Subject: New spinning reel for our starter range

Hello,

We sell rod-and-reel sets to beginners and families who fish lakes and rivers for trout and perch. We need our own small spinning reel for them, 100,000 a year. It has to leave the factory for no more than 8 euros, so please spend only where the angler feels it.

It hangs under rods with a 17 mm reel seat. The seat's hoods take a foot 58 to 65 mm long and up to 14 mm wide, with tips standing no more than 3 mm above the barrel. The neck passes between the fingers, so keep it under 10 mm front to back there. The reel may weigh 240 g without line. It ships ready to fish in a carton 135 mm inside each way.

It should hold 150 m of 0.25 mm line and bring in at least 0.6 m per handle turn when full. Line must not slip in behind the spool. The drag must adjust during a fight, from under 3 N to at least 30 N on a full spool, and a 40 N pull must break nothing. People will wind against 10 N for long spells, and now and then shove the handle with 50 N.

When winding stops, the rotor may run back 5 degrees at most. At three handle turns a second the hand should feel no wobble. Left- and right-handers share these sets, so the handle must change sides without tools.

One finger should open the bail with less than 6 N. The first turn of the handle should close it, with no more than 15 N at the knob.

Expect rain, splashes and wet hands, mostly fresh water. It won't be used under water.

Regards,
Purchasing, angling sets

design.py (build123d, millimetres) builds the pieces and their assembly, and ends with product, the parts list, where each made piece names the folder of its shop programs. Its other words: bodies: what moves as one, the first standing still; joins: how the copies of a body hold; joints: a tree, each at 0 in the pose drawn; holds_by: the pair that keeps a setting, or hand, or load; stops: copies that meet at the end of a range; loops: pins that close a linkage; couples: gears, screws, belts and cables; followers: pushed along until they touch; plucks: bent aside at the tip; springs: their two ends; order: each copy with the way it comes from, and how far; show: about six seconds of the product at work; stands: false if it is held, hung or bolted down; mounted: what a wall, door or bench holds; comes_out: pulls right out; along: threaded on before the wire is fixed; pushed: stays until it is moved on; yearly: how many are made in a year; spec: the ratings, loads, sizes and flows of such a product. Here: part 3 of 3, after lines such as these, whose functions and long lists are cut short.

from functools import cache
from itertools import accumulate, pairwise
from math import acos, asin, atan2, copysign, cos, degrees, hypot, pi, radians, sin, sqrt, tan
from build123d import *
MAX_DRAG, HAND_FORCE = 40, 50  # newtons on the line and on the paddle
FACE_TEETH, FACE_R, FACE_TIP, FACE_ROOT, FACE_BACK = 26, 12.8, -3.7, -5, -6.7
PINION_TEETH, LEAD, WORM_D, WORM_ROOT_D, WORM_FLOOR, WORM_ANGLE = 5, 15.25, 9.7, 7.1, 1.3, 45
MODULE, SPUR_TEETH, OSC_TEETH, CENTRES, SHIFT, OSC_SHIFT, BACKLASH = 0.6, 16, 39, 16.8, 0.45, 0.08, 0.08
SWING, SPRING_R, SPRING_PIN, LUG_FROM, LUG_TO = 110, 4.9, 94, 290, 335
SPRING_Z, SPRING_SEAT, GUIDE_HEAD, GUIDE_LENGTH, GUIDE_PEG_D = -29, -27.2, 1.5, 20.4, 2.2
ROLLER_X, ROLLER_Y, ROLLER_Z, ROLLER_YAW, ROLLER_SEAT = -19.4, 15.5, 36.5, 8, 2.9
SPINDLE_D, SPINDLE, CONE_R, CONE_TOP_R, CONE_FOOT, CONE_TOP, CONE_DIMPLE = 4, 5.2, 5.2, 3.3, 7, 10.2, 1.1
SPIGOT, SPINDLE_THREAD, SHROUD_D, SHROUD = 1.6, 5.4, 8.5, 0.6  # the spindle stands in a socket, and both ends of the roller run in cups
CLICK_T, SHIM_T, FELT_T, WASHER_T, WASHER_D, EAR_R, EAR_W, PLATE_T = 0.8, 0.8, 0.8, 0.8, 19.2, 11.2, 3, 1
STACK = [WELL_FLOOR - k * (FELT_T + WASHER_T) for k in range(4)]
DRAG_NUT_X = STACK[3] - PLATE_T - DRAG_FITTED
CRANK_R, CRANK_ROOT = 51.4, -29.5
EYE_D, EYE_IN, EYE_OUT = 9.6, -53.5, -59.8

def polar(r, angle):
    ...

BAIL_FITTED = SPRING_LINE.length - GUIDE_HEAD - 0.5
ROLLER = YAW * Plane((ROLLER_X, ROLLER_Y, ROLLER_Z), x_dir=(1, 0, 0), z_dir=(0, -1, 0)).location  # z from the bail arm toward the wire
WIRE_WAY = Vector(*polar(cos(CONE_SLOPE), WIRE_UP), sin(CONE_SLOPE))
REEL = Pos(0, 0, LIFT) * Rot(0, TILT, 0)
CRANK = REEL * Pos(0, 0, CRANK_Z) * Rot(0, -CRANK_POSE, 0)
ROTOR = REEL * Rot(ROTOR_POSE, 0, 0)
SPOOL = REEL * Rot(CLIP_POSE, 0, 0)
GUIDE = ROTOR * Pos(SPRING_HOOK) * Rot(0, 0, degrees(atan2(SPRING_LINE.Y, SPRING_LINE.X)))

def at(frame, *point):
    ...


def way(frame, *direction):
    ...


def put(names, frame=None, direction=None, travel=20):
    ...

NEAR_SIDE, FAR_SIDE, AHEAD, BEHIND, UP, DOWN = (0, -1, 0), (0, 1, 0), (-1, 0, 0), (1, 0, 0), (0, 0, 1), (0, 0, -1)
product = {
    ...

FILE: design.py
    "couples": [{"follows": "rotor", "drive": "crank", "ratio": FACE_TEETH / PINION_TEETH, "between": ["Pinion-1", "Face gear-1"]},
                {"follows": "oscillator", "drive": "crank", "ratio": -SPUR_TEETH / OSC_TEETH, "between": ["Oscillation gear-1", "Drive gear-1"]}],
    "plucks": [["Click spring-1", "Click wheel-1"], ["Pressure plate-1", "Drag knob-1"]],
    "springs": [{"copy": "Bail spring-1", "from": ["guide", at(GUIDE, GUIDE_HEAD, 0, 0)], "to": ["rotor", at(GUIDE, GUIDE_HEAD + BAIL_FITTED, 0, 0)]},
                {"copy": "Drag spring-1", "from": ["plate", at(REEL, STACK[3] - PLATE_T, 0, 0)], "to": ["knob", at(REEL, DRAG_NUT_X, 0, 0)]}],

    "order": [
        put("Housing-1"), put("Bush-1", REEL, NEAR_SIDE, 35), put("Gear shim-1", REEL, NEAR_SIDE, 30),
        put("Oscillation gear-1", REEL, NEAR_SIDE, 35), put("Post washer-1", REEL, NEAR_SIDE, 30), put("Small screw-1", REEL, NEAR_SIDE, 35),
        {"group": "slider", "steps": [put("Slider-1"), put("Guide rod-1", REEL, BEHIND, 20)]}, put("@slider", REEL, NEAR_SIDE, 30),
        put("Pinion-1", REEL, AHEAD, 35), put("Bearing inner ring-1, Bearing outer ring-1", REEL, AHEAD, 35), put("Roller clutch-1", REEL, AHEAD, 30),
        put("Clutch sleeve-1", REEL, AHEAD, 30), put("Retainer-1", REEL, AHEAD), put("Retainer screw-1, Retainer screw-2, Retainer screw-3", REEL, AHEAD),
        {"group": "drive", "steps": [put("Drive gear-1"), put("Face gear-1", REEL, FAR_SIDE, 30)]}, put("@drive", REEL, NEAR_SIDE, 40), put("Gear shim-2", REEL, NEAR_SIDE), put("Bush-2", REEL, NEAR_SIDE),
        put("Main shaft-1", REEL, AHEAD, 70), put("Slider washer-1", REEL, NEAR_SIDE, 25), put("Slider screw-1", REEL, NEAR_SIDE, 25),
        put("Side cover-1", REEL, NEAR_SIDE, 25), put("Cover screw-1, Cover screw-2", REEL, NEAR_SIDE, 25),
        put("Rear guard-1", REEL, BEHIND, 25), put("Guard screw-1", REEL, FAR_SIDE),

        {"group": "rotor", "steps": [
            put("Rotor-1"), put("Balance weight-1", REEL, AHEAD, 25), put("Weight screw-1", REEL, AHEAD, 25), put("Trip lever-1", ROTOR, UP, 25),
            {"group": "strut", "steps": [put("Spring guide-1"), put("Bail spring-1", GUIDE, BEHIND, 22)]}, put("@strut", ROTOR, DOWN),
            put("Arm cover-1", ROTOR, UP), put("Arm screw-1", ROTOR, UP), put("Arm cover-2", ROTOR, DOWN), put("Arm screw-2", ROTOR, DOWN),
            put("Bail holder-1", ROTOR, DOWN), put("Pivot screw-2", ROTOR, DOWN), put("Bail arm-1", ROTOR, UP), put("Pivot screw-1", ROTOR, UP),
            {"group": "bail", "steps": [
                put("Bail wire-1"), put("Roller holder-1", ROTOR * ROLLER, -WIRE_WAY, 6), put("Roller bush-1", ROTOR * ROLLER, DOWN, 8), put("Line roller-1", ROTOR * ROLLER, DOWN, 8)]},
            put("@bail") | {"path": [way(ROTOR, *polar(SPIGOT - SHROUD + 0.1, ROLLER_YAW / 2 - 90), 0), way(ROTOR, 0, -45, 0)]}, put("Roller screw-1", ROTOR * ROLLER, DOWN)]},
        put("@rotor", REEL, AHEAD, 70), put("Rotor nut-1", REEL, AHEAD, 40), put("Small screw-2", REEL, AHEAD, 40),
        put("Click wheel-1", REEL, AHEAD, 35), put("Shim-1", REEL, AHEAD, 35), put("Spool sleeve-1", REEL, AHEAD, 35),
        {"group": "spool", "steps": [
            put("Spool-1"), put("Line clip-1", SPOOL, NEAR_SIDE, 6), put("Click spring-1", REEL, BEHIND, 25), put("Small screw-3", REEL, BEHIND, 28),
            *[put(name, REEL, AHEAD) for name in ("Felt washer-1", "Keyed washer-1", "Felt washer-2", "Eared washer-1", "Felt washer-3", "Keyed washer-2", "Wire clip-1")]]},
        put("@spool", REEL, AHEAD, 55),
        {"group": "knob", "steps": [put("Drag knob-1"), *[put(name, REEL, BEHIND) for name in ("Drag nut-1", "Drag spring-1", "Pressure plate-1", "Knob ring-1")]]}, put("@knob", REEL, AHEAD),
        {"group": "crank", "steps": [
            put("Crank arm-1"), put("Crank shaft-1", REEL, FAR_SIDE), put("Cross pin-1", CRANK, UP), put("Collar-1", REEL, FAR_SIDE, 50),
            {"group": "paddle", "steps": [put("Paddle core-1"), put("Paddle-1", REEL, NEAR_SIDE, 30), put("Knob pin-1", REEL, NEAR_SIDE, 45)]}, put("@paddle", REEL, NEAR_SIDE, 12)]},
        put("@crank", REEL, NEAR_SIDE, 40), {"group": "cap", "steps": [put("Cap screw-1"), put("Cap-1", REEL, FAR_SIDE, 10)]}, put("@cap", REEL, FAR_SIDE),
    ],
    "show": [{"move": {"bail": SWING}, "seconds": 1}, {"move": {"crank": 22}, "seconds": 0.3}, {"move": {"crank": 38, "bail": SPRING_PIN - 5}, "seconds": 0.3},
             {"move": {"bail": 0}, "seconds": 0.2},
             {"move": {"crank": 900}, "seconds": 4, "steady": True}, {"move": {"drag": 180}, "seconds": 0.6}, {"move": {"slip": 360}, "seconds": 1}],
    "stands": False, "mounted": ["Housing-1"],
    "spec": {
        "size": [118, 118, 119], "grams": 210,
        "work": [{"drive": "crank", "by": "hand", "out": "rotor", "travel": 360 * FACE_TEETH / PINION_TEETH, "newtons": 300}],
        "loads": [  # the line runs over the roller, forward to the rod and in to the spool
            {"on": "Line roller-1", "newtons": MAX_DRAG * sqrt(2), "way": way(ROTOR, -1, *polar(1, -72)), "at": at(ROTOR * ROLLER, 0, 0, SPINDLE / 2)},
            {"on": "Knob pin-1", "newtons": HAND_FORCE, "way": way(CRANK, *UP), "at": at(CRANK, CRANK_R, EYE_OUT - 15, 0)}],
    },
}
